We build a small vertical CNC drilling and tapping centre, and customers now want it to change tools by itself.
Please design a motor-driven carousel tool magazine that hangs on the column in front of the spindle head.

1. Store ten BT30 holders (MAS 403), each up to 3 kg with its tool, loaded in any pattern, even all on one side.
2. Bring up the next pocket, either way round, within 1.5 s at 50 Hz.
3. Supply: 200 V single phase, 50 or 60 Hz, and 24 V signals. The machine has no compressed air or hydraulics.
4. The column offers four M12 threads, 308 mm across by 200 mm high, with a 10 mm dowel hole 28 mm below each. At the change, the holder's groove is 270.5 mm below the lower threads and 60.4 mm behind the mounting plane, on the centre line. Leave 190 mm between the mountings for the head.
5. The head's vertical stroke is free during a change, and we can bolt parts to the head.
6. Present each holder within 0.5 mm sideways of the spindle axis, turned no more than 3 degrees.
7. A stored tool must stay in place under twice its weight at every position, with the power off too.
8. An operator loads and unloads by hand, without tools, with at most 200 N.
9. The empty carousel must work within a 700 mm circle. The unit weighs at most 80 kg and is lifted by one hoist.
10. Chips and coolant fly around it. Keep them off the tapers, and ask for grease no more than every three months.
11. A pocket damaged in a crash must be replaceable with the magazine still on the machine.
12. We need 300 a year at a middle price. Our machine-tool works has no press tools and no money for dies; one fitter builds each unit.

## Design

**What one-sided loading asks of the drive**

1. The worst load is five 3 kg tools side by side. I tilt the carousel shaft 35° from horizontal and take each tool's centre of mass 296 mm from it. The unbalance is 29.4 N × 0.296 m × 3.24 (five weights at 36° pitch) × cos 35° = 23 N m. This sets the motor, the ratio and the cam.

**Getting the tool to the spindle without air**

2. A level disc with ten fixed forks would have to slide clear at every change, carrying 30 kg of tools plus itself, with a second motor and guideway. I give each pocket its own swinging arm instead. With the shaft at 35° and the forks turned 55° to the arms, the lowest tool hangs vertically under the spindle. Its fork mouth is then level, and at every other station it points upward, so weight never pulls a stored holder out.

3. The head's stroke moves the arm. A shaped plate on the head presses on a track on the arm's back to swing it out, and on a 19 mm roller to bring it in. The swing is 51° and takes the fork 103 mm forward and 77 mm down. Because the fork moves on an arc, the plate must be shaped to match.

4. A sprung plunger in the arm's tail holds both ends of the swing against a hardened collar. Seated, the spring gives 175 N on a 48° flank, 66 mm from the pivot: 175 × tan 48° × 0.066 = 12.8 N m without friction. A 3 kg tool gives at most 29.4 N × 0.172 m = 5.1 N m.

**A fork that needs no release**

5. A ridge in the fork enters the holder's groove. Two 8 mm pins, set 5 mm past the holder's centre, spring in behind it. Each spring is 12.7 N/mm compressed by 4 mm, so 51 N. A driven gripper would need power at ten turning stations; this one is opened by hand or by the arm's own swing.

6. A key with a rounded nose, 14.6 mm wide, enters the 16.1 mm drive slot and limits how far the holder can turn.

**One pocket per turn, then locked**

7. A barrel cam moves ten followers on a 60 mm radius. One turn is one pocket: 300° of movement and 60° of rest. At steady speed the carousel turns 0.15 times as fast as the cam.
   - A ten-slot Geneva wheel peaks at sin 18° / (1 − sin 18°) = 0.45. Behind the same gears it would ask 23 × 0.45 / 3 = 3.4 N m of the gearmotor, which gives 1.9 N m.
   - The cam asks 23 × 0.15 / 3 = 1.15 N m, or 1.44 N m at 80 % efficiency.

8. The motor is a bought 40 W reversible gearmotor at 144 rpm. A 15:45 bevel pair brings the cam to 48 rpm, so a pocket takes 60 / 48 = 1.25 s. A 2:1 pair would need 23 × 0.15 / 2 / 0.8 = 2.2 N m, too much for 40 W; with a stronger motor it would spend torque on speed that the 1.5 s limit doesn't ask for.

9. The motor need not stop exactly. A 40° lobe on the cam's hub switches the stop sensor within the rest. From the lobe's edge 50° of rest remain, or 0.17 s at 288°/s. A second sensor finds the home pocket.

10. The groove has 0.015 mm play a side at rest and up to 0.185 mm on the move, so only the resting part needs lapping.

**Carrying it in front of the head**

11. The bracket is cast iron with a 12 mm web, ribbed side walls that leave 212 mm clear between the pads and 192 mm at the web, and the cam box cast in. One casting holds the cam bearings, drive bore and shaft seat true to one another.

12. The carousel turns on two 6008 bearings on a 40 mm C45 shaft. Even if the unit's whole 73 kg plus 30 kg of tools acted 100 mm out, with 16 N m from one-sided tools, bending would be 117 N m / 6,283 mm³ = 19 MPa.

13. The magazine base is cast aluminium, about 4 kg. Iron would add about 7 kg and use up the mass margin.

14. The arms are cast 42CrMo4, nitrided, because the head's plate slides on them. Each turns on PTFE-lined bushes between the ears of a ductile iron clevis, which carries both swing stops.

**Keeping chips out**

15. A bent sheet shroud under each arm forms one sector of a dish below the tapers. The index disc's rim runs 1 mm under a sheet guard, closing the cam box without a rubbing seal. All ball bearings are sealed.

**Making 300 a year without dies**

- Bracket, drive casing, base, arms and clevises: sand cast, then machined. They need draft, fillets, even walls and stock on the seats.
- Shafts, coupling, disc, collar, pins, caps and spacers: turned, with running seats ground.
- Barrel cam: turned, groove milled on five axes, nitrided, resting part lapped.
- Orientation keys: milled and hardened.
- Guard, covers and shrouds: laser cut from 1.9 mm steel; only the shrouds are bent.
- Lifting frame: flame cut from 25 mm steel plate, milled on foot and top, drilled and tapped.
- Springs: coiled, with closed ends.
- Bought: gearmotor, bevel pair, bearings, bushes, followers, rollers, sensors, cables, eye bolt and fasteners.

**Order of assembly**

1. Press the dowels into the bracket.
2. Place gear, spacer and cam in the box and push the cam shaft through. Add thrust ring, bearings, shims and caps. The shims centre the pocket.
3. Bolt on the support shaft.
4. Build the drive casing with its shaft and pinion, and lower it in. Add motor, sensors, cables, the lifting frame with its eye bolt, and the guard.
5. Fit bearings, collar and index disc to the base.
6. Build each arm with its clevis and bolt it on. Set the fork with a gauge holder, then ream and dowel.
7. Slide the carousel on with the cam at rest and tighten the lock nut.
8. Fit front cover, shrouds and access cover; run both ways.

**Check against the brief**

1. Ten BT30 pockets: met. Any loading pattern: to be tested at 50 Hz, missed at 60 Hz. With starting loads I estimate 1.73 N m at 50 Hz, against 1.9 N m. At 60 Hz the estimated peak is 1.93 N m, which leaves no margin. It takes a 60 W gearmotor, for 1.9 × 60 / 40 = 2.85 N m at the same speed; its 60 Hz torque, fit and mass have to be worked out.
2. Index time: met at rated speed, 1.25 s of the 1.5 s allowed at 50 Hz; the motor's run-up under full load is to be tested.
3. Supply: missed at 60 Hz until the gearmotor is changed as under 1; otherwise met, with motor 200 V, sensors 24 V, no air. The motor's capacitor, reversing brake pack and fuse must go in the machine's cabinet.
4. Mounting: met; pattern and groove position as given. Room for the head: met between the pads, with 212 mm clear for the 190 mm asked. Further forward at the web, 2 × 96 = 192 mm leaves 1 mm a side, which a sand casting can use up, so ribs and bosses must be milled to size there or moved outward. Longer ribs, starting 87 mm from the centre line, would narrow it to 174 mm, so ribs and guard screw bosses stay 96 mm off. The short ribs cost the bracket some stiffness, which has still to be worked out.
5. Head stroke: used. The head's plate isn't in the model yet: its shape has to be drawn, and its clearance over the full stroke worked out and tested.
6. Sideways position: to be tested. Clearances at the fork add up to 0.07 (groove) + 0.03 (arm in clevis) + 0.11 (bushes) + 0.05 (pin in clevis) = 0.26 mm, before bearing play. Angle: estimated 1 to 2.2°, to be tested.
7. Holding: 12.8 / 5.1 = 2.5 times the tool's moment before the arm's own weight; to be tested. Twice the tool leaves 12.8 − 2 × 5.1 = 2.6 N m for the arm, whose moment I have yet to work out. The price is a high contact stress at the plunger, estimated at 2.9 GPa. Unless a wear and case-depth calculation shows that the collar lasts, the plunger needs a blunter nose. The motor's friction brake is not a holding brake, so if power fails in mid-move the carousel can coast, though the tools stay in their forks. To keep it from catching a hand, the motor needs a spring-applied brake that stops it as well as holding it. Holding alone takes 23 × 0.15 / 3 = 1.15 N m at the gearmotor's shaft; the brake must give more, and the run-on is to be tested.
8. Hand force: estimated 55 to 146 N depending on friction, to be tested.
9. Circle: met, about 606 mm of the 700 mm with an arm in mid-swing. Mass: met as drawn, 73.3 kg; the 60 W gearmotor and its brake may together add 80 − 73.3 = 6.7 kg at most. Lifting: one M10 eye bolt rated for 230 kg carries the unit; to be tested.
   - Screwed into the bracket beside the gearmotor, the eye bolt would stand 78 mm off the centre line and the unit would hang tilted. A lifting frame takes it over the terminal box instead, to 2 mm off the centre line.
   - Sideways, the drive's 8 kg and the frame's 3 kg put the centre of mass at about (8 × 61 − 3 × 72) / 73 = 4 mm, on the gearmotor's side. Fore and aft, carousel, gearmotor and bracket put it about (37 × 30 + 7 × 18 − 21 × 33) / 73 = 7 mm in front of the cam shaft. The eye is 5 mm behind the cam shaft and some 440 mm above the centre of mass, so the unit should hang within 2° of level.
   - At 80 kg the frame's 50 × 25 mm post bends under 785 N × 0.089 m = 70 N m, or 7 MPa. Two M8 screws from below hold it; the lift puts at most 785 N × 111 / 37 = 2.4 kN on one, or 64 MPa. The frame must come off before the gearmotor can be lifted out.
10. Chips and greasing: to be tested; I plan grease for cam, gears and collar twice a year.
11. Replacement: met. An arm comes off with its clevis from behind the front cover, but the new one must be set with the gauge holder and dowelled afresh.
12. Tooling: met, no dies or press tools. Price and fitting time: not costed, so the volume isn't shown either; it takes suppliers' prices and a timed first build. One fitter needs a hoist for the 37 kg carousel. Setting ten arms one by one is the largest fitting job.

The model that follows still lacks the gearmotor, the brake and the head's plate that I ask for under 1, 7 and 5. I will not release it until all three are in, the ribs and bosses are changed as under 4, and the bracket's stiffness and the collar's life are worked out.

design.py (build123d, millimetres) builds the pieces and their assembly, and ends with product, the parts list, where each made piece names the folder of its shop programs. Its other words: bodies: what moves as one, the first standing still; joins: how the copies of a body hold; joints: a tree, each at 0 in the pose drawn; stops: copies that meet at the end of a range; couples: gears, screws, belts and cables; followers: pushed along until they touch; springs: their two ends; order: each copy with the way it comes from, and how far; show: about six seconds of the product at work; stands: false if it is held, hung or bolted down; mounted: what a wall, door or bench holds; part_of: the larger machine; yearly: how many are made in a year; spec: the ratings, loads, sizes and flows of such a product; harnesses: wires and cables with their ends, holds and runs, cut to length; tolerances: datums, sizes and fits that matter, by piece. Part 1 of 2:

FILE: design.py
from functools import cache
from math import asin, atan2, cos, degrees, hypot, pi, radians, sin, sqrt, tan

from build123d import *


# ---- Layout. The carousel turns about z.
POCKETS = 10
PITCH = 360 / POCKETS
SLOPE = 35  # of the support shaft, on the machine
PIVOT_R, PIVOT_Z, SWING = 130, 96, 51  # swung out, the fork lets the spindle head pass
TRACK_R, CAM_Z = 60, 176  # circle of the followers, height of the cam shaft
DRIVE_X, MOTOR_OFFSET = 65, 18
DRAFT, STOCK = 1.2, 3  # of the castings
TAP_DRILL = {5: (4.2, 0.8), 6: (5, 1), 8: (6.8, 1.25), 10: (8.5, 1.5)}  # core hole and pitch
STAND = Pos(0, TRACK_R, CAM_Z) * Rot(SLOPE, 0, 0)  # the bracket: y is up on the machine, z points to its column
CAM = STAND * Plane.YZ.location  # z along the cam shaft
DRIVE = STAND * Pos(DRIVE_X, 0, 0) * Rot(-90, 0, 0)  # z up the drive shaft, from the apex of the bevel pair
STATIONS = [Rot(0, 0, 180 + k * PITCH) * Pos(0, PIVOT_R, PIVOT_Z) for k in range(POCKETS)]  # x along the pivot, y outward

# ---- Bracket
WEB_IN, WEB, SEAT, RAIL_IN, RAIL, PAD_IN, PAD = 42, 54, 56, 96, 110, 90, 115
TOP, TOP_IN, FRONT, BOTTOM, WALL_END = 200, 185, -85, -136, -45
WALL_IN, WALL_OUT, RAIL_OUT, PAD_OUT, TAIL_OUT = 126, 140, 158, 166, 124
PAD_ROWS, PAD_L = (WALL_END, 159), 55
BOLT_X, BOLT_ROWS, BOLT_D, DOWEL_DROP, DOWEL_D, DOWEL_IN = 154, (-1, 199), 13.5, 28, 10, 20
WINDOW = (28, 105, 87, 173)
GUARD_Z, BOX_FRONT, BOX_WALL, ROOF_IN, ROOF = 140, 125, 12, 41, 55  # cam box
BOX_LEFT, BOX_RIGHT, CAP_LEFT, CAP_RIGHT, OPENING = -76, 93, -89, 106, 58
BRIDGE_Z, BRIDGE_TOP, BRIDGE_SPOT, BRIDGE_EDGE = 156, 178, 175, 23  # seat of the support shaft
COVER_W, COVER_TOP, COVER_BOTTOM = 154, 58, -142
COVER_HOLES = [(x, y) for x in (-66.5, 66.5) for y in (48, -87)]
BOSS_X, BOSS_Y = 107, -120
GUARD_HOLES = [(-BOSS_X, -72), (BOSS_X, -72), (-65, BOX_FRONT - 6), (65, BOX_FRONT - 6)]
EYE_X, EYE_Z, SENSOR_X, CABLE_HOLE, SENSOR_SPOT = 2, 5, -36, 45, ROOF + 2
LIFT_T, LIFT_TOP, LIFT_SPOT = 25, 216, 187  # the lifting frame stands on the bracket's top and reaches over the terminal box
LIFT = [(-112, 0), (-62, 0), (-62, LIFT_TOP - 40), (18, LIFT_TOP - 40), (18, LIFT_TOP), (-112, LIFT_TOP)]
LIFT_HOLES = [(-102, -EYE_Z), (-72, -EYE_Z)]
BUNDLE_D, LEAD_D, CLAMP_WALL, CLAMP_REACH, CLAMP_LEG, CLAMP_BOSS = 11, 4.5, 2.3, 13, 2, 35  # rubber-lined P-clips
CLAMPS = [Pos(-124, TOP, -20) * Rot(-90, 0, 0) * Rot(0, 0, -90), Pos(-100, 95, CLAMP_BOSS) * Rot(0, 180, 0) * Rot(0, 0, 25)]  # at their screws
GUARD_W, GUARD_L, NOTCH_W, NOTCH_Y, GUARD_BORE = 276, 275, 35, -105, 142
SHEET = 1.9  # 14 gauge

# ---- Drive
# Bearings and followers are sealed; cam, bevel pair and detent collar run in lithium grease, brushed on with the access cover off
MODULE, PINION_TEETH, GEAR_TEETH, FACE, BACKLASH = 1.5, 15, 45, 10, 0.12  # a stock 3:1 pair
PINION_BORE, PINION_HUB, PINION_PIN, PINION_BACK, GEAR_HUB, GEAR_FRONT, GEAR_BACK = 10, 18, 40.5, 46, 36, 76, 90
SMALL, MAIN = (17, 22.8, 35, 10), (40, 49, 68, 15)  # bearings 6003 and 6008: bore, inner ring, outside, width
CAM_D, CAM_HALF, CAM_HUB, CAM_END = 66, 26, 42, -42
DWELL, RAMP = 60, 0.2  # cam degrees at rest; share of the move spent speeding up, and slowing down
CAM_FLAT, CAM_FLAT_END, CAM_FLATS = 13.5, -29, (70, 145, 215, 290)  # they leave a lobe of 40 degrees: the stop sensor is on only within the dwell
FOLLOWER_D, FOLLOWER_H, GROOVE_PLAY = 16, 11, 0.015
RIB_TIP, GROOVE_RELIEF = 165, 0.17  # the groove is lapped close in the dwell, and milled wider on the move
SEAT_D, CAP_SPIGOT, CAP_T, CAP_D = 20, 2.5, 4, 56
SHIM = (34.9, 25, 0.5)  # DIN 988, 25 x 35; the thickness is chosen at assembly to centre the pocket and take up the end play
LEFT_BEARING, RIGHT_BEARING = CAP_LEFT + CAP_SPIGOT + SHIM[2], CAP_RIGHT - CAP_SPIGOT - SHIM[2] - SMALL[3]
CAM_KEYS, CAM_KEY = (-8, 71), (6, 32, 3.5, 2.8)  # DIN 6885: width, length, depth in shaft, depth in hub
PRESS_R, SLIP = SMALL[0] / 2 + 0.005, 0.01  # bearing seats k6, for C3 clearance; a slip fit comes off the shaft's radius
DRIVE_KEYS, DRIVE_KEY = (172, 198), (4, 20, 2.5, 1.8)
STUB_D, LOWER_BEARING, SPACER_L, COUPLING_L, COUPLING_D, GRUB_Z = 12, 49, 46, 48, 28, 172
UPPER_BEARING = LOWER_BEARING + SMALL[3] + SPACER_L
COUPLING_Z = UPPER_BEARING + SMALL[3] + SPACER_L
GRUB = Pos(-COUPLING_D / 2, 0, GRUB_Z - COUPLING_Z) * Rot(0, -90, 0)
CASING_D, BAND_END, CORE_D, CHAMBER_D, CHAMBER_Z, CIRCLIP_D, CIRCLIP_W = 52, 129, 27, 36, 150, 37, 1.6  # the chamber, H7, centres the gearmotor
KEY_HOLE = Pos(0, CASING_D / 2, GRUB_Z) * Rot(-90, 0, 0)  # gives access to the coupling's set screw

# ---- Gearmotor and its flange
FLANGE, FLANGE_TOP = (144, 120), 218
FRAME, GEARHEAD_L, MOTOR_FLANGE, MOTOR_L, MOTOR_CIRCLE = 90, 42, 7.5, 110, 104  # 90 mm gearmotor frame
TERMINALS, GLAND_X = (45, 66, 56, 267), -10  # terminal box: height, width, length, lower face
GLAND_SEAT = Pos(GLAND_X - DRIVE_X, MOTOR_OFFSET, TERMINALS[3] - FLANGE_TOP + 0.5) * Rot(180, 0, 0)  # on the gearmotor


def ring_of(radius, count, start=0, centre=(0, 0)):
    return [(centre[0] + radius * cos(a := radians(start + 360 * k / count)), centre[1] + radius * sin(a)) for k in range(count)]


FLANGE_HOLES = [(x, MOTOR_OFFSET + y) for x in (-59, 59) for y in (-48, 48)]
MOTOR_HOLES = ring_of(MOTOR_CIRCLE / 2, 4, 45, (0, MOTOR_OFFSET))
CAP_HOLES = ring_of(23, 3)
CAPS = [CAM * Pos(0, 0, CAP_LEFT) * Rot(180, 0, 0), CAM * Pos(0, 0, CAP_RIGHT)]

# ---- Carousel
BASE_R, RIM_IN, RIM_Z, DECK_IN, DECK, BOSS_Z, BOSS_R = 150, 137, 4.7, 38, 50, 34, 66
HUB_D, HUB_TOP, LIP_D, RELIEF_D, SPOT_D, SPOT_Z = 100, 131, 62, 72, 12, DECK_IN + 1.5
COLLAR_R, LEDGE, COLLAR_TOP = 74, 55, PIVOT_Z + 27
MAIN_BEARINGS, NUT_H, SHAFT_END, SPIGOT_D = (38, 112), 9, 26, 25
MAIN_TOP, MAIN_SEAT_R = MAIN_BEARINGS[1] + MAIN[3], MAIN[2] / 2 - 0.012  # N7: the outer rings turn
DISC_D, DISC_TOP, DISC_SINK = 148, 141, 6.5
DISC_STEP = (GUARD_BORE / 2 - 1, GUARD_Z - SHEET - 1)  # the rim runs under the guard, as a labyrinth
SHAFT_HOLES = [(x, y) for x in (-20, 20) for y in (-11.5, 11.5)]
SHAFT_TAP, DISC_TAP, RIM_TAP, COLLAR_TAP = 13, 15, 13, 11  # thread depths
DISC_CIRCLE = ring_of(42, 10)
DISC_HOLES, DISC_DOWEL, COLLAR_HOLES = DISC_CIRCLE[::2], DISC_CIRCLE[1:2], ring_of(57, 3, 90)
HARD_PIN, PRESS_HOLE, SPRING_PIN = (6, 24), 5.98, (3, 20)  # ISO 8734 m6 and the hole that grips it; ISO 8752
FOLLOWERS = ring_of(TRACK_R, POCKETS, 90)
RIM_R = (BASE_R + RIM_IN) / 2
RIM_HOLES, HOME = ring_of(RIM_R, 5), ring_of(PIVOT_R, POCKETS)[4]
HOME_SENSOR_Z, SENSOR_L, SENSOR_GAP, NUT_T = 130, 50, 1, 4

# ---- Grip arm and clevis, from the pivot
PIVOT_D, HUB_R, SLOT_W, CLEVIS_W, ARM_W, LUG_W = 10, 12, 28, 54, 40, 29
BUSH_D, BUSH_IN, BUSH_FLANGE, BUSH_T = 12, 8, 18, 1
FOOT, FOOT_TOP, FOOT_END, LEDGE_END, FOOT_TAP = DECK - PIVOT_Z, -34, -36, -17, 16
FOOT_HOLES, FOOT_DOWELS = ([(-20, y), (20, y)] for y in (-6, -26))
CLEVIS_HOLES, CLEVIS_DOWELS = ([tuple((s * Pos(*p)).position)[:2] for s in STATIONS for p in spots] for spots in (FOOT_HOLES, FOOT_DOWELS))
TAIL_ANGLE, TAIL_L, TAIL_W, TAIL_BORE, TAIL_FLOOR = 30, 65, 21, 14, 10
TAIL = Rot(90 + TAIL_ANGLE, 0, 0)  # z along the detent's bore
PLUNGER_R, PLUNGER_BACK, NOSE_AT, WAIST_R, WAIST = TAIL_BORE / 2 - 2 * SLIP, 46, 66, 4.8, (49.5, 59)
KEEPER_OFF, KEEPER_AT = 6.5, 52  # a spring pin across the waist keeps the plunger in the arm
KEEPER = TAIL * Pos(0, KEEPER_OFF, KEEPER_AT) * Rot(0, 90, 0)
RACE_R, RACE_EDGE, NECK_R, FLANK = 68, 10, 64, 48  # of the detent collar
# The head's cam plate swings the arm in by the roller; it swings it out by a milled and nitrided track, first on the back, then on the shoulder
ROLLER_AT, ROLLER_D, ROLLER_W, SHOULDER, VALLEY, TRACK_BLEND = (-15, 27), 19, 12, (15, 29), 18, 6
FORK_TURN, FORK_TOP, FORK_UNDER = 90 - SLOPE, 3.5, -12
FORK = Pos(0, 133, 68) * Rot(FORK_TURN, 0, 0)  # origin in the middle of the holder's groove, z toward its taper
_, ROLLER_ALONG, ROLLER_UP = (FORK.inverse() * Pos(0, *ROLLER_AT)).position
ROLLER_SLOT = (-ROLLER_W / 2 - 0.1, ROLLER_W / 2 + 0.1, ROLLER_ALONG - 21, ROLLER_ALONG + 12, ROLLER_UP - ROLLER_D / 2 - 1.5)
RIDGE_D, RIDGE_W, THROAT, THROAT_Y = 39.2, 3.8, 52, -6  # BT30: 60 degree groove, root 38, flange 46
# BT30 drive slot, MAS 403: 16.1 wide, floor at 16.3, 17 long to its round end. The spindle's key comes down to 5.6; the fork's key takes the end
KEY_W, KEY_T, KEY_NOSE, KEY_SCREW, KEY_Z, KEY_SEAT, KEY_LANE = 15.9, 6, -16.8, -40, -6, 16, 20
KEY_ROUND_Z, KEY_ROUND_L = 3.1, 8  # axis and length of the nose's round underside, which suits the shortest slot
BARREL_Y, BARREL_D, BARREL_END, BARREL_FLOOR, CAP_THREAD, CAP_IN = 5, 24, 53, 39, 16, 8
PIN_D, PIN_TIP, PIN_COLLAR, PIN_PLAY = 8, 19.2, 2, 0.04
PIN_TRAVEL = BARREL_END - CAP_IN - BARREL_FLOOR - PIN_COLLAR
CAP_HEAD, CAP_HEX, CAP_AF, CAP_BORE, CAP_FLOOR = 10, 5, 13, 9.5, 8
BARRELS = [FORK * Pos(0, BARREL_Y, 0) * Rot(0, turn, 0) for turn in (90, -90)]  # z outward along each barrel
SHROUD_IN, SHROUD_HORN, SHROUD_DROP, SHROUD_GAP, SHROUD_BEND = 40, 17, 15, 2.4, 2  # the inner edge is cut back to pass the clevis
SHROUD_SCREWS = [(-11, 77), (11, 77)]
PIN_SPRING = dict(wire=1.4, outer=9, active_coils=7, free_length=24, fitted_length=BARREL_END + CAP_FLOOR - BARREL_FLOOR - PIN_COLLAR)
DETENT_SPRING = dict(wire=2, outer=13.5, active_coils=11, free_length=54, fitted_length=PLUNGER_BACK - TAIL_FLOOR)
CLIP_AT, CLIP_GROOVE, CLIP_SLOT = CLEVIS_W / 2 + 0.5, 8, 1.1
BELOW, ABOVE = (Align.CENTER, Align.CENTER, Align.MAX), (Align.CENTER, Align.CENTER, Align.MIN)

# ---- Turned outlines: (radius, z), or (radius, z, chamfer)
MAIN_R, THREAD_END = MAIN[0] / 2 - SLIP / 2, MAIN_BEARINGS[0] - 2
HUB_SEAT_R, STUB_R, NOSE_R = (d / 2 - SLIP for d in (SEAT_D, STUB_D, PINION_BORE))
NUT_RELIEF = (18.85, THREAD_END, THREAD_END + 3.15)  # ends the lock nut's thread, M40 x 1.5
SUPPORT_SHAFT = [(0, SHAFT_END), (MAIN_R, SHAFT_END, 1.2), (MAIN_R, MAIN_TOP), (24, MAIN_TOP), (24, MAIN_TOP + 2), (29, MAIN_TOP + 2, 0.5), (29, 143),
                 (31, 143, 0.5), (31, BRIDGE_Z, 0.5), (SPIGOT_D / 2 - SLIP, BRIDGE_Z), (SPIGOT_D / 2 - SLIP, BRIDGE_Z + 12, 1), (0, BRIDGE_Z + 12)]
CAM_SHAFT = [(0, LEFT_BEARING), (PRESS_R, LEFT_BEARING, 0.5), (PRESS_R, LEFT_BEARING + SMALL[3]), (11, LEFT_BEARING + SMALL[3]),
             (11, LEFT_BEARING + 14), (12.5, LEFT_BEARING + 14), (12.5, CAM_END), (HUB_SEAT_R, CAM_END), (HUB_SEAT_R, GEAR_BACK - 0.5, 0.5),
             (PRESS_R, GEAR_BACK - 0.5), (PRESS_R, RIGHT_BEARING + SMALL[3], 0.5), (0, RIGHT_BEARING + SMALL[3])]
THRUST_RING = [(8.75, GEAR_BACK), (15, GEAR_BACK), (15, RIGHT_BEARING - 1), (11, RIGHT_BEARING - 1), (11, RIGHT_BEARING), (8.75, RIGHT_BEARING)]
PINION_SHAFT = [(0, PINION_BACK - 21), (NOSE_R, PINION_BACK - 21, 0.5), (NOSE_R, PINION_BACK), (11, PINION_BACK), (11, LOWER_BEARING),
                (PRESS_R, LOWER_BEARING), (PRESS_R, LOWER_BEARING + 12), (8.4, LOWER_BEARING + 13), (8.4, UPPER_BEARING - 3),
                (PRESS_R, UPPER_BEARING - 2), (PRESS_R, UPPER_BEARING + 12), (8.4, UPPER_BEARING + 13), (8.4, COUPLING_Z - 1, 0.5),
                (STUB_R, COUPLING_Z - 1), (STUB_R, COUPLING_Z + 23, 0.5), (0, COUPLING_Z + 23)]
CAM_BLANK = [(SEAT_D / 2, CAM_END, 0.5), (CAM_HUB / 2, CAM_END, 0.5), (CAM_HUB / 2, -CAM_HALF), (CAM_D / 2, -CAM_HALF), (CAM_D / 2, CAM_HALF),
             (SEAT_D / 2, CAM_HALF, 0.5)]
COUPLING = [(STUB_D / 2, 0, 0.5), (COUPLING_D / 2, 0, 1), (COUPLING_D / 2, COUPLING_L, 1), (STUB_D / 2, COUPLING_L, 0.5)]
BEARING_CAP = [(0, 0), (15, 0), (15, -CAP_SPIGOT), (17.48, -CAP_SPIGOT, 0.5), (17.48, 0), (CAP_D / 2, 0), (CAP_D / 2, CAP_T, 0.5), (0, CAP_T)]
INDEX_DISC = [(30, MAIN_TOP + 0.05), (MAIN_SEAT_R - SLIP, MAIN_TOP + 0.05, 0.5), (MAIN_SEAT_R - SLIP, HUB_TOP), (DISC_D / 2, HUB_TOP, 0.5),
              (DISC_D / 2, DISC_STEP[1], 0.5), DISC_STEP, (DISC_STEP[0], DISC_TOP, 0.5), (30, DISC_TOP, 0.5)]
PIVOT_END = CLIP_AT + 3.5
PIVOT_PIN = [(0, -PIVOT_END), (PIVOT_D / 2 - SLIP, -PIVOT_END, 0.8), (PIVOT_D / 2 - SLIP, PIVOT_END, 0.8), (0, PIVOT_END)]
PIN_CAP = [(CAP_BORE / 2, -CAP_IN), (CAP_THREAD / 2, -CAP_IN, 0.8), (CAP_THREAD / 2, -2), (6.9, -2), (6.9, 0), (13, 0, 0.5), (13, CAP_HEAD, 1),
           (7.6, CAP_HEAD), (7.6, CAP_HEAD + CAP_HEX, 1), (0, CAP_HEAD + CAP_HEX), (0, CAP_FLOOR), (CAP_BORE / 2, CAP_FLOOR)]
CASING_OUT = [(CASING_D / 2 - 0.015, ROOF_IN, 1), (CASING_D / 2 - 0.015, ROOF + 4), (CASING_D / 2 - 1, ROOF + 7), (CASING_D / 2 - 1, BAND_END - 1),
              (CASING_D / 2 - 0.015, BAND_END), (CASING_D / 2 - 0.015, TOP)]
CASING_IN = [(CHAMBER_D / 2, FLANGE_TOP, 0.5), (CHAMBER_D / 2, CHAMBER_Z), (0, CHAMBER_Z), (0, UPPER_BEARING + SMALL[3]),
             (SMALL[2] / 2, UPPER_BEARING + SMALL[3]), (SMALL[2] / 2, LOWER_BEARING), (CIRCLIP_D / 2, LOWER_BEARING),
             (CIRCLIP_D / 2, LOWER_BEARING - CIRCLIP_W), (SMALL[2] / 2, LOWER_BEARING - CIRCLIP_W), (SMALL[2] / 2, ROOF_IN, 0.5)]
MAIN_GAP = MAIN_BEARINGS[1] - MAIN_BEARINGS[0] - MAIN[3]
MAIN_SPACER = [(20.1, 0), (24, 0), (24, 2), (33, 2), (33, 22), (24, 22), (24, MAIN_GAP), (20.1, MAIN_GAP, 1)]  # its collar keeps it near the middle of the base
DRIVE_SPACER, OUTER_SPACER = (22, 17.5, SPACER_L), (34.8, 30, SPACER_L)  # outside, bore, length
CAM_SPACER = (32, SEAT_D, GEAR_FRONT - CAM_HALF)  # faced at assembly to set the mesh; the gear's key slides through it


def chamfered(outline):
    """The corners of a turned outline, with its chamfers cut."""
    corners = []
    for before, (r, z, *size), after in zip([outline[-1], *outline], outline, [*outline[1:], outline[0]]):
        corners += [tuple(Vector(r, z) + (Vector(*n[:2]) - Vector(r, z)).normalized() * size[0])[:2] for n in (before, after)] if size else [(r, z)]
    return corners


def turned(outline):
    with BuildPart() as body:
        with BuildSketch(Plane.XZ):
            Polygon(*chamfered(outline))
        revolve(axis=Axis.Z)
    return body.part


def tube(outside, bore, length):
    return turned([(bore / 2, 0), (outside / 2, 0), (outside / 2, length), (bore / 2, length)])


def patch(x0, x1, y0, y1, z=0, r=0):
    """A level rectangle by its edges, with corners of radius r."""
    with BuildSketch(Plane.XY.offset(z)) as sketch:
        with Locations(((x0 + x1) / 2, (y0 + y1) / 2)):
            RectangleRounded(x1 - x0, y1 - y0, r) if r else Rectangle(x1 - x0, y1 - y0)
    return sketch.sketch.face()


def rounded(corners, r, plane=Plane.XY):
    with BuildSketch(plane) as sketch:
        Polygon(*corners)
        if r:
            fillet(sketch.vertices(), r)
    return sketch.sketch.face()


def drafted(face, way, angle=DRAFT):
    """The face drawn along the vector way, narrowing by the draft (widening, if it is negative)."""
    prism = Solid.extrude(face, way)
    sides = [f for f in prism.faces() if abs(f.normal_at().dot(Vector(way).normalized())) < 0.5]
    return prism.draft(sides, Plane(face.center(), z_dir=way), angle)


def hollow(face, way, r):
    """A cast pocket that widens along way, with a fillet round its floor."""
    pocket = drafted(face, way, -DRAFT)
    return pocket.fillet(r, pocket.faces().sort_by(Axis((0, 0, 0), way))[0].edges())


def both_sides(face, half):
    """A side outline, drawn each way from the parting at x = 0."""
    return [drafted(face, (side * half, 0, 0)) for side in (1, -1)]


def drill(place, spots, d, depth):
    """Holes in the piece being built, down the z of place."""
    with Locations(*[place * Pos(*spot) for spot in spots]):
        Cylinder(d / 2, depth, align=BELOW, mode=Mode.SUBTRACT)


def tap(place, spots, d, depth):
    """Blind threads, over their core holes."""
    core, pitch = TAP_DRILL[d]
    drill(place, spots, d, depth)
    drill(place, spots, core, depth + 3 * pitch)


def machine(holes):
    """A table of (kind, place, spots, diameter, depth)."""
    for kind, *hole in holes:
        (tap if kind == "blind thread" else drill)(*hole)


def shaft_keyways(d, places, key):
    with BuildSketch(Plane.YZ.offset(d / 2 - key[2])) as seats:
        with Locations(*[(0, z) for z in places]):
            SlotOverall(key[1], key[0], rotation=90)
    extrude(seats.sketch, key[0], mode=Mode.SUBTRACT)


def hub_keyway(d, key):
    Box(d / 2 + key[3], key[0], 400, align=(Align.MIN, Align.CENTER, Align.CENTER), mode=Mode.SUBTRACT)


# ---- Fixed structure
SHAFT = STAND.inverse()  # the carousel's frame, seen from the bracket
BOX_PLAN = (CAP_LEFT - 3, CAP_RIGHT + 3, BOTTOM - 30, ROOF)


def box_block():
    """The outside of the cam box, before its open side is cut."""
    with BuildPart() as block:
        add(drafted(patch(*BOX_PLAN, WEB, 8), (0, 0, -134)))
        split(bisect_by=Plane(SHAFT * Pos(0, BOX_FRONT, 0) * Plane.ZX.location), keep=Keep.BOTTOM)
    return block.part


@cache
def box_room():
    """The inside of the cam box, less the bridge that carries the support shaft."""
    with BuildPart() as room:
        extrude(patch(BOX_LEFT, BOX_RIGHT, BOTTOM - 40, ROOF_IN, WEB_IN), -140)
        split(bisect_by=Plane(SHAFT * Pos(0, BOX_FRONT - BOX_WALL, 0) * Plane.ZX.location), keep=Keep.BOTTOM)
        fillet(room.edges(), 5)
        extrude(patch(-OPENING, OPENING, BOTTOM - 40, ROOF_IN - 6, WEB_IN - 1, 10), 30)
        section = [(-46, BRIDGE_Z + 2), (BRIDGE_EDGE, BRIDGE_Z + 2), (BRIDGE_EDGE, BRIDGE_TOP), (-24, BRIDGE_TOP), (-46, BRIDGE_Z + 7)]
        add(SHAFT * Solid.extrude(rounded(section, 3, Plane.YZ.offset(-120)), (240, 0, 0)), mode=Mode.SUBTRACT)
        add(SHAFT * Solid.extrude(patch(-34, 34, -34, BRIDGE_EDGE - 3.5, BRIDGE_Z - 2, 5), (0, 0, 8)), mode=Mode.SUBTRACT)
    return room.part


@cache
def bracket_casting():
    raw_top, raw_guard = TOP + 2 * STOCK, Plane(SHAFT * Pos(0, 0, GUARD_Z - STOCK))
    half = [(TAIL_OUT, BOTTOM), (TAIL_OUT, WALL_END - 16), (WALL_OUT, WALL_END), (WALL_OUT, raw_top)]
    with BuildPart() as front:  # web, top plate, cheeks and cam box
        add(drafted(rounded(half + [(-x, y) for x, y in half[::-1]], 4, Plane.XY.offset(WEB)), (0, 0, FRONT - WEB)))
        add(hollow(patch(-WALL_IN, WALL_IN, -200, TOP_IN, WEB_IN, 8), (0, 0, -140), 6), mode=Mode.SUBTRACT)
        cheek = [(-200, WEB_IN), (-25, WEB_IN), (85, 0), (TOP_IN - 5, FRONT + 8), (TOP_IN - 5, -100), (-200, -100)]
        extrude(rounded(cheek, 0, Plane.YZ), 150, both=True, mode=Mode.SUBTRACT)
        add(box_block() & Solid.extrude(patch(-150, 150, BOTTOM + 1, TOP, WEB_IN + 1), (0, 0, -150)))
        split(bisect_by=raw_guard)
        on_web = [e for e in front.edges() if abs(e.center().Z - WEB_IN) < 0.01
                  and BOX_PLAN[0] - 1 < e.center().X < BOX_PLAN[1] + 1 and BOTTOM + 2 < e.center().Y < ROOF + 1]
        fillet(on_web, 4)
        with Locations(CLAMPS[1] * Pos(0, 0, 2)):
            Cone(13, 10, WEB_IN - CLAMP_BOSS + 3, align=BELOW)
        add(drafted(patch(SENSOR_X - 14, SENSOR_X + 14, ROOF - 8, SENSOR_SPOT + STOCK, WEB_IN + 1, 3), (0, 0, -WEB_IN - 15)))  # sensor pad
        add(drafted(patch(*WINDOW, WEB, 12), (0, 0, -14), -3), mode=Mode.SUBTRACT)
    with BuildPart() as back:  # side walls with their rails, pads and ribs
        add(drafted(patch(0, WALL_OUT, WALL_END - 2, raw_top, WEB, 4), (0, 0, RAIL - WEB - 6)))
        add(drafted(patch(100, RAIL_OUT, WALL_END + 10, TOP, RAIL_IN), (0, 0, RAIL - RAIL_IN), 3))
        fillet(back.edges().filter_by(Axis.Y).filter_by_position(Axis.Z, RAIL_IN - 0.1, RAIL_IN + 0.1).sort_by(Axis.X)[0], 5)
        for y in PAD_ROWS:
            add(drafted(patch(100, PAD_OUT + 0.5, y - 0.5, y + PAD_L + 0.5, PAD_IN, 3), (0, 0, PAD + STOCK - PAD_IN)))
        add(hollow(patch(-WALL_IN, WALL_IN, -200, 300, WEB), (0, 0, 80), 6), mode=Mode.SUBTRACT)
        for foot, crest in (((96, 134, -42, -25), (119, 134, -39, -28)), ((96, 134, 178, 195), (119, 134, 181, 192)),  # the head needs 95 each side
                            ((101, 123, BOTTOM + 2, 26), (108, 122, -42, -25)),
                            ((104, 134, -44, 25), (110, 134, -41, -26))):
            tip = [edge + inward for edge, inward in zip(crest, (2, -2, 2, -2))]
            loft([patch(*foot, WEB, 7.5), patch(*crest, RAIL - 8, 5), patch(*tip, RAIL - 5, 3)], ruled=True)
        with Locations((BOSS_X, BOSS_Y, WEB)):
            Cone(11, 9, 20, align=ABOVE)
        fillet(back.edges().filter_by(GeomType.CIRCLE).filter_by(lambda e: abs(e.center().Z - WEB - 20) < 0.01), 4)
        mirror(about=Plane.YZ)
    with BuildPart() as casting:
        add([front.part, back.part])
        add(drafted(patch(-COVER_W / 2 - 3, COVER_W / 2 + 3, BOTTOM, COVER_TOP + 3, WEB, 6), (0, 0, SEAT + STOCK - WEB), 5))
        add(box_room(), mode=Mode.SUBTRACT)
    return casting.part


ON_PADS, ON_SEAT, ON_TOP = Pos(0, 0, PAD), Pos(0, 0, SEAT), Pos(0, TOP, 0) * Rot(-90, 0, 0)
ON_BRIDGE, UNDER_BRIDGE = SHAFT * Pos(0, 0, BRIDGE_TOP + 1), SHAFT * Pos(0, 0, BRIDGE_Z) * Rot(0, 180, 0)
ON_GUARD = SHAFT * Pos(0, 0, GUARD_Z) * Rot(0, 180, 0)
BOLTS = [(x, y) for x in (-BOLT_X, BOLT_X) for y in BOLT_ROWS]  # M12 into the column
DOWELS, MIDDLE, THROUGH_TOP = [(x, y - DOWEL_DROP) for x, y in BOLTS], [(0, 0)], TOP - TOP_IN + 4
SEAT_BOX, TOP_BOX = [[-82, -150, SEAT], [82, 70, SEAT + 10]], [[-150, TOP, FRONT - 20], [150, TOP + 20, PAD_IN - 2]]  # milled flat
BRACKET_HOLES = [("drilled", ON_PADS, BOLTS, BOLT_D, 30), ("drilled", ON_PADS, DOWELS, 6, 30), ("bored", ON_PADS, DOWELS, DOWEL_D, DOWEL_IN),
                 ("thread", ON_SEAT, COVER_HOLES[1::2], 6, 22), ("blind thread", ON_SEAT, COVER_HOLES[::2], 6, 16),
                 ("bored", ON_TOP, [(DRIVE_X, 0)], CASING_D, TOP - ROOF_IN + 6),
                 ("thread", ON_TOP * Pos(DRIVE_X, 0), FLANGE_HOLES, 8, THROUGH_TOP + 5),
                 ("drilled", ON_TOP, LIFT_HOLES, 9, THROUGH_TOP), ("milled", Pos(0, LIFT_SPOT - TOP) * ON_TOP, LIFT_HOLES, 15, 4),
                 ("thread", CLAMPS[0], MIDDLE, 5, THROUGH_TOP),
                 ("milled", ON_TOP, [(SENSOR_X, 0)], CABLE_HOLE, THROUGH_TOP), ("milled", ON_TOP, [(SENSOR_X, 0)], 32, TOP - SENSOR_SPOT),
                 ("thread", Pos(SENSOR_X, SENSOR_SPOT - TOP) * ON_TOP, MIDDLE, 12, SENSOR_SPOT - ROOF_IN + 2),  # M12 x 1
                 *[("milled", SHAFT * cap * Pos(0, 0, 5), MIDDLE, CAP_D + 2, 5) for cap in CAPS],
                 *[("thread", SHAFT * cap, CAP_HOLES, 5, 15) for cap in CAPS],
                 ("bored", SHAFT * CAPS[1], MIDDLE, SMALL[2], CAP_RIGHT - CAP_LEFT),
                 ("milled", CLAMPS[1] * Pos(0, 0, 3), MIDDLE, 30, 3), ("blind thread", CLAMPS[1], MIDDLE, 5, 12),
                 ("blind thread", ON_GUARD, GUARD_HOLES, 5, 12),
                 ("bored", UNDER_BRIDGE, MIDDLE, SPIGOT_D, 25), ("drilled", ON_BRIDGE, SHAFT_HOLES, 9, 25),
                 ("milled", ON_BRIDGE, SHAFT_HOLES, 15, BRIDGE_TOP + 1 - BRIDGE_SPOT)]


def make_bracket():
    with BuildPart() as bracket:
        add(bracket_casting())
        split(bisect_by=Plane(ON_PADS), keep=Keep.BOTTOM)
        split(bisect_by=Plane(ON_GUARD), keep=Keep.BOTTOM)
        for (x0, y0, z0), (x1, y1, z1) in (SEAT_BOX, TOP_BOX):
            extrude(patch(x0, x1, y0, y1, z0), z1 - z0, mode=Mode.SUBTRACT)
        drill(UNDER_BRIDGE * Pos(0, 0, 10), MIDDLE, 100, 10)
        machine(BRACKET_HOLES)
    return bracket.part


def make_access_cover():
    with BuildPart() as cover:
        extrude(patch(-COVER_W / 2, COVER_W / 2, COVER_BOTTOM, COVER_TOP, 0, 4), SHEET)
        drill(Pos(0, 0, SHEET), COVER_HOLES, 6.6, SHEET)
    return cover.part


def make_guard():
    with BuildPart() as guard:
        with BuildSketch() as plate:
            Rectangle(GUARD_W, GUARD_L)
            fillet(plate.vertices().group_by(Axis.Y)[-1], 40)
            fillet(plate.vertices().group_by(Axis.Y)[0], 5)
            add(patch(-NOTCH_W / 2, NOTCH_W / 2, -GUARD_L, NOTCH_Y, 0, 1), mode=Mode.SUBTRACT)  # lets the head's cam plate pass
            Circle(GUARD_BORE / 2, mode=Mode.SUBTRACT)
        extrude(amount=SHEET)
        drill(Pos(0, 0, SHEET), GUARD_HOLES, 5.5, SHEET)
        drill(Pos(0, 0, SHEET), [HOME], 12.5, SHEET)
    return guard.part


def make_lifting_frame():
    with BuildPart() as frame:
        extrude(rounded(LIFT, 3), LIFT_T / 2, both=True)
        tap(Pos(EYE_X, LIFT_TOP, 0) * Rot(-90, 0, 0), MIDDLE, 10, 19)
        tap(Rot(90, 0, 0), [(x, 0) for x, _ in LIFT_HOLES], 8, 19)
    return frame.part


def make_support_shaft():
    with BuildPart() as shaft:
        add(turned(SUPPORT_SHAFT))
        add(Pos(0, 0, THREAD_END) * tube(50, 2 * NUT_RELIEF[0], NUT_RELIEF[2] - THREAD_END), mode=Mode.SUBTRACT)
        tap(Pos(0, 0, BRIDGE_Z), SHAFT_HOLES, 8, SHAFT_TAP)
    return shaft.part


# ---- Index drive
def casing_casting():
    plate = patch(-FLANGE[0] / 2, FLANGE[0] / 2, MOTOR_OFFSET - FLANGE[1] / 2, MOTOR_OFFSET + FLANGE[1] / 2, FLANGE_TOP + STOCK, 8)
    with BuildPart() as casting:
        add(drafted(plate, (0, 0, TOP - FLANGE_TOP - 2 * STOCK)))
        add(turned([(0, ROOF_IN - STOCK), (28.5, ROOF_IN - STOCK), (32, TOP - 8), (37, TOP - STOCK), (0, TOP - STOCK)]))
        Cylinder(CORE_D / 2, 500, mode=Mode.SUBTRACT)
    return casting.part


def make_drive_casing():
    with BuildPart() as casing:
        add(casing_casting())
        add(turned(CASING_OUT + [(120, TOP), (120, FLANGE_TOP)] + CASING_IN), mode=Mode.INTERSECT)
        drill(Pos(0, 0, FLANGE_TOP), FLANGE_HOLES, 9, 20)
        drill(Pos(0, 0, FLANGE_TOP), MOTOR_HOLES, 6, 20)
        drill(KEY_HOLE, [(0, 0)], 10, 10)
    return casing.part


def bevel_cone(teeth, mate):
    """A point of a bevel gear's section: share of the cone distance, and height over the pitch cone in modules."""
    cone, reach = atan2(teeth, mate), MODULE * hypot(teeth, mate) / 2
    return lambda share, up: (share * (reach * sin(cone) + up * MODULE * cos(cone)), share * (reach * cos(cone) - up * MODULE * sin(cone)))


TOE = 1 - FACE / (MODULE * hypot(PINION_TEETH, GEAR_TEETH) / 2)
ON_GEAR, ON_PINION = bevel_cone(GEAR_TEETH, PINION_TEETH), bevel_cone(PINION_TEETH, GEAR_TEETH)
GEAR_RIM = [(r, DRIVE_X + z) for r, z in (ON_GEAR(TOE, 1), ON_GEAR(1, 1), ON_GEAR(1, -4))]
GEAR_BLANK = [(SEAT_D / 2, GEAR_FRONT), (GEAR_RIM[0][0] - 1.3, GEAR_FRONT), *GEAR_RIM, (GEAR_HUB / 2, GEAR_RIM[2][1]), (GEAR_HUB / 2, GEAR_BACK, 1),
              (SEAT_D / 2, GEAR_BACK)]
PINION_BLANK = [(PINION_BORE / 2, ON_PINION(TOE, 1)[1]), ON_PINION(TOE, 1), ON_PINION(1, 1), (PINION_HUB / 2, ON_PINION(1, -1.5)[1]),
                (PINION_HUB / 2, PINION_BACK), (PINION_BORE / 2, PINION_BACK, 0.5)]
CROSS_HOLE = Plane.YZ.offset(PINION_HUB / 2).location * Pos(0, PINION_PIN)


def tooth_gaps(teeth, mate, start):
    """Straight bevel teeth: the involute of the back cone, shrinking toward the apex."""
    on, pitch_r = bevel_cone(teeth, mate), MODULE * teeth / 2 / cos(atan2(teeth, mate))
    base_r = pitch_r * cos(radians(20))
    involute = lambda r: (roll := sqrt(max((r / base_r) ** 2 - 1, 0))) - atan2(roll, 1)

    def flank(share, up, side):
        r = pitch_r + up * MODULE
        angle = (pi * MODULE / 4 + BACKLASH / 4) / pitch_r + involute(r) - involute(pitch_r)
        x, z = on(share, (r * cos(angle) - pitch_r) / MODULE)
        return Vector(x, side * share * r * sin(angle), z)

    def section(share):
        left, right = ([flank(share, up, side) for up in (-1.25, -0.5, 0, 0.5, 1, 1.4)] for side in (1, -1))
        return Wire([Edge.make_spline(left), Edge.make_line(left[-1], right[-1]), Edge.make_spline(right), Edge.make_line(right[0], left[0])])

    gap = Solid.make_loft([section(TOE - 0.06), section(1.05)], ruled=True)
    return [gap.rotate(Axis.Z, start + 360 * k / teeth) for k in range(teeth)]


def make_pinion_shaft():
    with BuildPart() as shaft:
        add(turned(PINION_SHAFT))
        shaft_keyways(STUB_D, DRIVE_KEYS[:1], DRIVE_KEY)
        drill(CROSS_HOLE, MIDDLE, SPRING_PIN[0], PINION_HUB)
    return shaft.part


def make_bevel_pinion():
    with BuildPart() as pinion:
        add(turned(PINION_BLANK))
        add(tooth_gaps(PINION_TEETH, GEAR_TEETH, 270), mode=Mode.SUBTRACT)
        drill(CROSS_HOLE * Pos(0, 0, 1), MIDDLE, SPRING_PIN[0], PINION_HUB + 2)
    return pinion.part


def make_bevel_gear():
    with BuildPart() as gear:
        add(turned(GEAR_BLANK))
        add([Pos(0, 0, DRIVE_X) * gap for gap in tooth_gaps(GEAR_TEETH, PINION_TEETH, 0)], mode=Mode.SUBTRACT)
        hub_keyway(SEAT_D, CAM_KEY)
    return gear.part


def cam_law(u):
    """The share of a pitch moved at the share u of the move, and its slope: steady speed between two cycloidal ramps."""
    top, near = 1 / (1 - RAMP), min(u, 1 - u)
    ramp = min(near, RAMP)
    moved = top * (near - ramp / 2 - RAMP / (2 * pi) * sin(pi * ramp / RAMP))
    return moved if u < 0.5 else 1 - moved, top * (1 - cos(pi * ramp / RAMP)) / 2


def groove_point(turn, depth, side):
    """Where a follower touches the groove's flank, turn degrees from mid-dwell and depth from the cam's axis."""
    move = 360 - DWELL
    u = min(max((abs(turn) - DWELL / 2) / move, 0), 1)
    moved, slope = cam_law(u)
    angle, speed = radians(PITCH) * moved * (1 if turn > 0 else -1), TRACK_R * PITCH / move * slope
    normal = Vector(speed * cos(angle), 0, depth + speed * sin(angle)).normalized()
    centre = Vector(TRACK_R * (cos(angle) - 1), -depth, TRACK_R * sin(angle))
    play = GROOVE_PLAY + GROOVE_RELIEF * min(8 * sin(pi * u), 1)
    return (centre + normal * side * (FOLLOWER_D / 2 + play)).rotate(Axis.Z, -turn - SLOPE)


def cam_groove():
    """The room that the followers sweep from the dwell before to the dwell after, in runs of 30 degrees."""
    def rail(start, side, reach):
        turns = list(range(start, start + 31, 5))
        return Edge.make_spline([(p := groove_point(t, 24.5, side)) + (groove_point(t, 31.5, side) - p) * reach for t in turns], parameters=turns)

    last = 360 - DWELL // 2
    runs = [[rail(start, *corner) for corner in ((1, -0.9), (1, 1.6), (-1, 1.6), (-1, -0.9))] for start in range(-last, last, 30)]
    walls = [Face.make_surface_from_curves(a, b) for rails in runs for a, b in zip(rails, rails[1:] + rails[:1])]
    ends = [Face.make_surface_from_curves(Edge.make_line(r[0] @ e, r[1] @ e), Edge.make_line(r[3] @ e, r[2] @ e))
            for r, e in ((runs[0], 0), (runs[-1], 1))]
    return Solid(Shell(walls + ends)).fix()


def make_barrel_cam():
    with BuildPart() as cam:
        add(turned(CAM_BLANK))
        add(cam_groove(), mode=Mode.SUBTRACT)
        for end in (1, -1):  # the rib's tips are blunted
            tip = [tuple(groove_point(end * turn, depth, end))[:2]
                   for turn, depth in ((RIB_TIP, 19), (RIB_TIP, 36), (RIB_TIP + 20, 36), (RIB_TIP + 20, 19))]
            extrude(rounded(tip, 0, Plane.XY.offset(end * CAM_HALF)), 4, both=True, mode=Mode.SUBTRACT)
        add(Pos(0, 0, CAM_END + 0.5) * tube(CAM_HUB, SEAT_D + 2, CAM_HALF - CAM_END - 0.5))
        for angle in CAM_FLATS:
            extrude(Rot(0, 0, angle) * patch(CAM_FLAT, CAM_D, -CAM_D, CAM_D, CAM_END), CAM_FLAT_END - CAM_END, mode=Mode.SUBTRACT)
        hub_keyway(SEAT_D, CAM_KEY)
    return cam.part


def make_cam_shaft():
    with BuildPart() as shaft:
        add(turned(CAM_SHAFT))
        shaft_keyways(SEAT_D, CAM_KEYS, CAM_KEY)
    return shaft.part


def make_cam_spacer():
    with BuildPart() as spacer:
        add(tube(*CAM_SPACER))
        hub_keyway(SEAT_D, CAM_KEY)
    return spacer.part


def make_thrust_ring():
    return turned(THRUST_RING)


def make_coupling():
    with BuildPart() as sleeve:
        add(turned(COUPLING))
        hub_keyway(STUB_D, DRIVE_KEY)
        drill(GRUB, [(0, 0)], 6, COUPLING_D / 2)
    return sleeve.part


def make_bearing_cap():
    with BuildPart() as cap:
        add(turned(BEARING_CAP))
        drill(Pos(0, 0, CAP_T), CAP_HOLES, 5.5, CAP_T)
    return cap.part


def make_drive_spacer():
    return tube(*DRIVE_SPACER)


def make_outer_spacer():
    return tube(*OUTER_SPACER)


# ---- Carousel
BASE_CORE = [(MAIN[2] / 2 - STOCK, HUB_TOP + STOCK), (MAIN[2] / 2 - STOCK, MAIN_BEARINGS[1] - STOCK), (RELIEF_D / 2, MAIN_BEARINGS[1] - 8),
             (RELIEF_D / 2, MAIN_BEARINGS[0] + MAIN[3] + 11), (LIP_D / 2 - STOCK, MAIN_BEARINGS[0] + MAIN[3] + STOCK),
             (LIP_D / 2 - STOCK, BOSS_Z - STOCK)]


def base_casting():
    outline = [(BOSS_R, BOSS_Z - STOCK), (BOSS_R + 7, DECK_IN), (RIM_IN - 1, DECK_IN), (RIM_IN, RIM_Z - STOCK), (BASE_R + STOCK, RIM_Z - STOCK),
               (BASE_R + STOCK + 1.2, DECK + STOCK), (HUB_D / 2 + STOCK + 1.5, DECK + STOCK), (HUB_D / 2 + STOCK, HUB_TOP + STOCK), *BASE_CORE]
    with BuildPart() as casting:
        with BuildSketch(Plane.XZ) as section:
            Polygon(*outline)
            fillet([v for v in section.vertices() if v.Y == DECK_IN or (v.Y == DECK + STOCK and v.X < BOSS_R)], 6)
        revolve(axis=Axis.Z)
    return casting.part


BASE = [(LIP_D / 2, BOSS_Z), (BOSS_R + 10, BOSS_Z), (BOSS_R + 10, RIM_Z), (BASE_R, RIM_Z, 1), (BASE_R, DECK, 4), (HUB_D / 2 - 3 * SLIP, DECK),
        (HUB_D / 2 - 3 * SLIP, HUB_TOP, 1), (MAIN_SEAT_R, HUB_TOP, 1), (MAIN_SEAT_R, MAIN_BEARINGS[0]), (LIP_D / 2, MAIN_BEARINGS[0])]


def make_magazine_base():
    with BuildPart() as base:
        add(base_casting())
        add(turned(BASE), mode=Mode.INTERSECT)
        drill(Pos(0, 0, DECK), CLEVIS_HOLES, 6.6, 13)
        drill(Pos(0, 0, SPOT_Z), CLEVIS_HOLES, SPOT_D, 3)
        drill(Pos(0, 0, DECK), CLEVIS_DOWELS, PRESS_HOLE, 13)
        drill(Pos(0, 0, HUB_TOP), DISC_DOWEL, PRESS_HOLE, DISC_TAP)
        drill(Pos(0, 0, DECK), COLLAR_HOLES, 6.6, 20)
        drill(Pos(0, 0, DECK), [HOME], 8, 18)
        tap(Pos(0, 0, HUB_TOP), DISC_HOLES, 6, DISC_TAP)
        tap(Pos(0, 0, RIM_Z) * Rot(180, 0, 0), RIM_HOLES, 5, RIM_TAP)
    return base.part


def collar_section():
    """The race curves about the pivot. The groove's flank under it draws the arm onto its inner stop, the plain neck over it onto the outer one."""
    nose = Vector(PIVOT_R, PIVOT_Z) - Vector(NOSE_AT, 0).rotate(Axis.Z, TAIL_ANGLE)
    touch = nose - Vector(PLUNGER_R, 0).rotate(Axis.Z, TAIL_ANGLE - FLANK)
    flank = lambda z: (touch.X + (z - touch.Y) * tan(radians(FLANK - TAIL_ANGLE)), z)
    with BuildSketch() as section:
        Polygon(*chamfered([(HUB_D / 2, DECK, 1), (COLLAR_R, DECK, 0.5), (COLLAR_R, LEDGE, 0.5), flank(LEDGE), flank(PIVOT_Z), (NECK_R, PIVOT_Z),
                            (NECK_R, COLLAR_TOP), (HUB_D / 2, COLLAR_TOP)]))
        fillet(section.vertices().sort_by_distance(flank(LEDGE))[0], 3)
        with Locations((PIVOT_R, PIVOT_Z)):
            Circle(RACE_R, mode=Mode.SUBTRACT)
        fillet([v for v in section.vertices() if abs(hypot(v.X - PIVOT_R, v.Y - PIVOT_Z) - RACE_R) < 0.01], RACE_EDGE)  # the plunger climbs over these
    return section.sketch.face()


def make_detent_collar():
    with BuildPart() as collar:
        revolve(Plane.XZ * collar_section(), Axis.Z)
        tap(Pos(0, 0, DECK) * Rot(0, 180, 0), COLLAR_HOLES, 6, COLLAR_TAP)
    return collar.part


def make_index_disc():
    with BuildPart() as disc:
        add(turned(INDEX_DISC))
        drill(Pos(0, 0, DISC_TOP), FOLLOWERS, 6, 10)
        drill(Pos(0, 0, DISC_TOP), DISC_DOWEL, PRESS_HOLE, 10)
        drill(Pos(0, 0, DISC_TOP), DISC_HOLES, 6.6, 10)
        drill(Pos(0, 0, DISC_TOP), DISC_HOLES, 11, DISC_SINK)
    return disc.part


def make_main_spacer():
    return turned(MAIN_SPACER)


def make_front_cover():
    with BuildPart() as cover:
        Cylinder(BASE_R, SHEET, align=ABOVE)
        drill(Pos(0, 0, SHEET), RIM_HOLES, 5.5, SHEET)
    return cover.part


# ---- Grip arms
def in_fork(along, up):
    """A point of the fork's middle plane in the arm's side view."""
    return tuple((FORK * Pos(0, along, up)).position)[1:]


def on_tail(along, up):
    """The same for the detent's bore."""
    return tuple((TAIL * Pos(0, up, along)).position)[1:]


UNDER_FOOT = Pos(0, 0, FOOT) * Rot(0, 180, 0)


def clevis_casting():
    with BuildSketch(Plane.YZ) as side:
        Polygon((FOOT_END, FOOT - 2.2), (HUB_R, FOOT - 2.2), (HUB_R, 0), (-HUB_R, 0), (-HUB_R, FOOT_TOP + 2.2), (FOOT_END, FOOT_TOP + 2.2))
        fillet(side.vertices().sort_by_distance((-HUB_R, FOOT_TOP))[0], 4)
        Circle(HUB_R)
    with BuildPart() as casting:
        add(both_sides(side.sketch.face(), CLEVIS_W / 2))
    return casting.part


def make_clevis():
    with BuildPart() as clevis:
        add(clevis_casting())
        split(bisect_by=Plane.XY.offset(FOOT))
        extrude(patch(-CLEVIS_W, CLEVIS_W, -50, LEDGE_END, FOOT_TOP), 5, mode=Mode.SUBTRACT)  # the arm's heel stops here
        extrude(patch(-SLOT_W / 2, SLOT_W / 2, -50, 50, FOOT_TOP), 60, mode=Mode.SUBTRACT)  # its outer edge ends the swing
        drill(Pos(0, 0, FOOT_TOP), FOOT_DOWELS, PRESS_HOLE, FOOT_TOP - FOOT)
        tap(UNDER_FOOT, FOOT_HOLES, 6, FOOT_TAP)
        drill(Plane.YZ.offset(CLEVIS_W).location, [(0, 0)], PIVOT_D, 2 * CLEVIS_W)
    return clevis.part


@cache
def arm_casting():
    under, half = -HUB_R - 2, TAIL_W / 2
    shank = [(22, under), (45, under), (49, 6), (66, 4), (69, under), (85, under), (89, 0), in_fork(-74, FORK_UNDER), in_fork(-35, FORK_UNDER),
             in_fork(-35, FORK_TOP), in_fork(-60, FORK_TOP), (SHOULDER[0] - 1, SHOULDER[1] + 2), (6, 14)]
    tail = [on_tail(0, half), on_tail(TAIL_L + 2, half), on_tail(TAIL_L + 2, -half), on_tail(53, -half), (-26, FOOT_TOP - 1.5), on_tail(31, -half),
            on_tail(0, -half)]  # with the heel
    with BuildSketch(Plane.YZ) as hub:
        Circle(HUB_R)
        with Locations(ROLLER_AT):
            Circle(8)
        Polygon((-HUB_R, -3), (-6, under), (30, under), (30, VALLEY + 2), (2, VALLEY + 2), (ROLLER_AT[0] + 4.5, ROLLER_AT[1] + 6),
                (ROLLER_AT[0] - 7, ROLLER_AT[1] - 2.5))
    yoke = [(ARM_W / 2 - 1, -51), (32, -30), (45, -13), (45, BARREL_Y)]
    with BuildPart() as fork:
        add(both_sides(rounded([(-55, FORK_UNDER), (BARREL_Y, FORK_UNDER), (BARREL_Y, FORK_TOP), (-55, FORK_TOP)], 0, Plane.YZ), 50))
        extrude(rounded(yoke + [(-x, y) for x, y in yoke[::-1]], 0), BARREL_D, both=True, mode=Mode.INTERSECT)
        with Locations(*[FORK.inverse() * barrel for barrel in BARRELS]):
            Cone(BARREL_D / 2 + 0.6, BARREL_D / 2 - 0.6, BARREL_END + 2, align=ABOVE)
    with BuildPart() as casting:
        add(both_sides(rounded(shank, 3, Plane.YZ), ARM_W / 2))
        add(both_sides(hub.sketch.face(), LUG_W / 2))
        add(both_sides(rounded(tail, 2, Plane.YZ), half))
        add(FORK * fork.part)
    return casting.part


HUB_SIDES = [(-40, -30), (59, -30), (20, 2), (20, 40), (-40, 40)]  # clears the clevis over the whole swing
OVER_TRACK = [(-10, 50), (-2, VALLEY), (10, VALLEY), SHOULDER, in_fork(-63, FORK_TOP + 1), in_fork(-25, FORK_TOP + 1)]
RIDGE = [(0, -20), (RIDGE_D / 2 + 18 / tan(radians(30)), -RIDGE_W / 2 - 18), (RIDGE_D / 2, -RIDGE_W / 2), (RIDGE_D / 2, RIDGE_W / 2),
         (RIDGE_D / 2 + 18 / tan(radians(30)), RIDGE_W / 2 + 18), (0, 20)]


ARM_FLATS = [(12, 92, -HUB_R), (-39, -22, FOOT_TOP)]  # shroud pads with the swing stop, and heel: from, to, height
ARM_POCKETS = [(*ROLLER_SLOT, 4), (-THROAT / 2, THROAT / 2, THROAT_Y, 40, -20, 3),
               (-KEY_LANE / 2, KEY_LANE / 2, KEY_SCREW, 0, KEY_Z + KEY_T, 4),  # passes the spindle's key as the fork tilts away
               (-KEY_SEAT / 2, KEY_SEAT / 2, KEY_SCREW - KEY_SEAT / 2, 0, KEY_Z, KEY_SEAT / 2 - 0.01)]  # in the fork's plane
ON_HUB, HUB_HALF = Plane.YZ.offset(LUG_W / 2).location, SLOT_W / 2 - BUSH_T - 3 * SLIP
ARM_HOLES = [("honed", ON_HUB, MIDDLE, BUSH_D, LUG_W), ("honed", ON_HUB, [ROLLER_AT], PRESS_HOLE, LUG_W),
             ("drilled", KEEPER * Pos(0, 0, TAIL_W / 2), MIDDLE, SPRING_PIN[0], TAIL_W + 1),
             ("milled", TAIL * Pos(0, 0, TAIL_L + 3), MIDDLE, 32, 3),
             ("honed", TAIL * Pos(0, 0, TAIL_L), MIDDLE, TAIL_BORE, TAIL_L - TAIL_FLOOR),
             ("blind thread", Pos(0, 0, -HUB_R) * Rot(0, 180, 0), SHROUD_SCREWS, 5, 12.5),
             ("thread", FORK * Pos(0, 0, KEY_Z), [(0, KEY_SCREW)], 5, KEY_Z - FORK_UNDER + 2),
             *[hole for end in [barrel * Pos(0, 0, BARREL_END) for barrel in BARRELS] for hole in (
                 ("milled", end * Pos(0, 0, 3), MIDDLE, BARREL_D + 4, 3), ("thread", end, MIDDLE, CAP_THREAD, CAP_IN + 2.5),
                 ("milled", end, MIDDLE, CAP_THREAD - 1.5, BARREL_END - BARREL_FLOOR),  # core of M16 x 1.5
                 ("honed", end, MIDDLE, PIN_D, BARREL_END - THROAT / 2 + 2))]]

def make_grip_arm():
    with BuildPart() as arm:
        add(arm_casting())
        for way in (1, -1):
            extrude(rounded(HUB_SIDES, 0, Plane.YZ.offset(way * HUB_HALF)), 10, dir=(way, 0, 0), mode=Mode.SUBTRACT)
        for y0, y1, z in ARM_FLATS:
            extrude(patch(-ARM_W, ARM_W, y0, y1, z), -5, mode=Mode.SUBTRACT)
        extrude(rounded(OVER_TRACK, TRACK_BLEND, Plane.YZ), ARM_W / 2 + 1, both=True, mode=Mode.SUBTRACT)
        for pocket in ARM_POCKETS:
            extrude(FORK * patch(*pocket), 40, mode=Mode.SUBTRACT)
        add(FORK * (turned(RIDGE) & Solid.make_cylinder(THROAT / 2 - 0.5, 40, Plane.XY.offset(-20))), mode=Mode.SUBTRACT)
        machine(ARM_HOLES)
    return arm.part


def make_pivot_pin():
    with BuildPart() as pin:
        add(turned(PIVOT_PIN))
        for z in (CLIP_AT, -CLIP_AT - CLIP_SLOT):
            add(Pos(0, 0, z) * tube(2 * PIVOT_D, CLIP_GROOVE, CLIP_SLOT), mode=Mode.SUBTRACT)
    return pin.part


PIN_R = (PIN_D - PIN_PLAY) / 2
PIN_SHANK = [(0, PIN_TIP + PIN_R), (PIN_R, PIN_TIP + PIN_R), (PIN_R, BARREL_FLOOR), (6, BARREL_FLOOR), (6, BARREL_FLOOR + PIN_COLLAR),
             (0, BARREL_FLOOR + PIN_COLLAR)]


def make_holder_pin():
    with BuildPart() as pin:
        add(turned(PIN_SHANK))
        with Locations((0, 0, PIN_TIP + PIN_R)):
            Sphere(PIN_R)  # the 8 mm gauge ball of the BT30 groove
    return pin.part
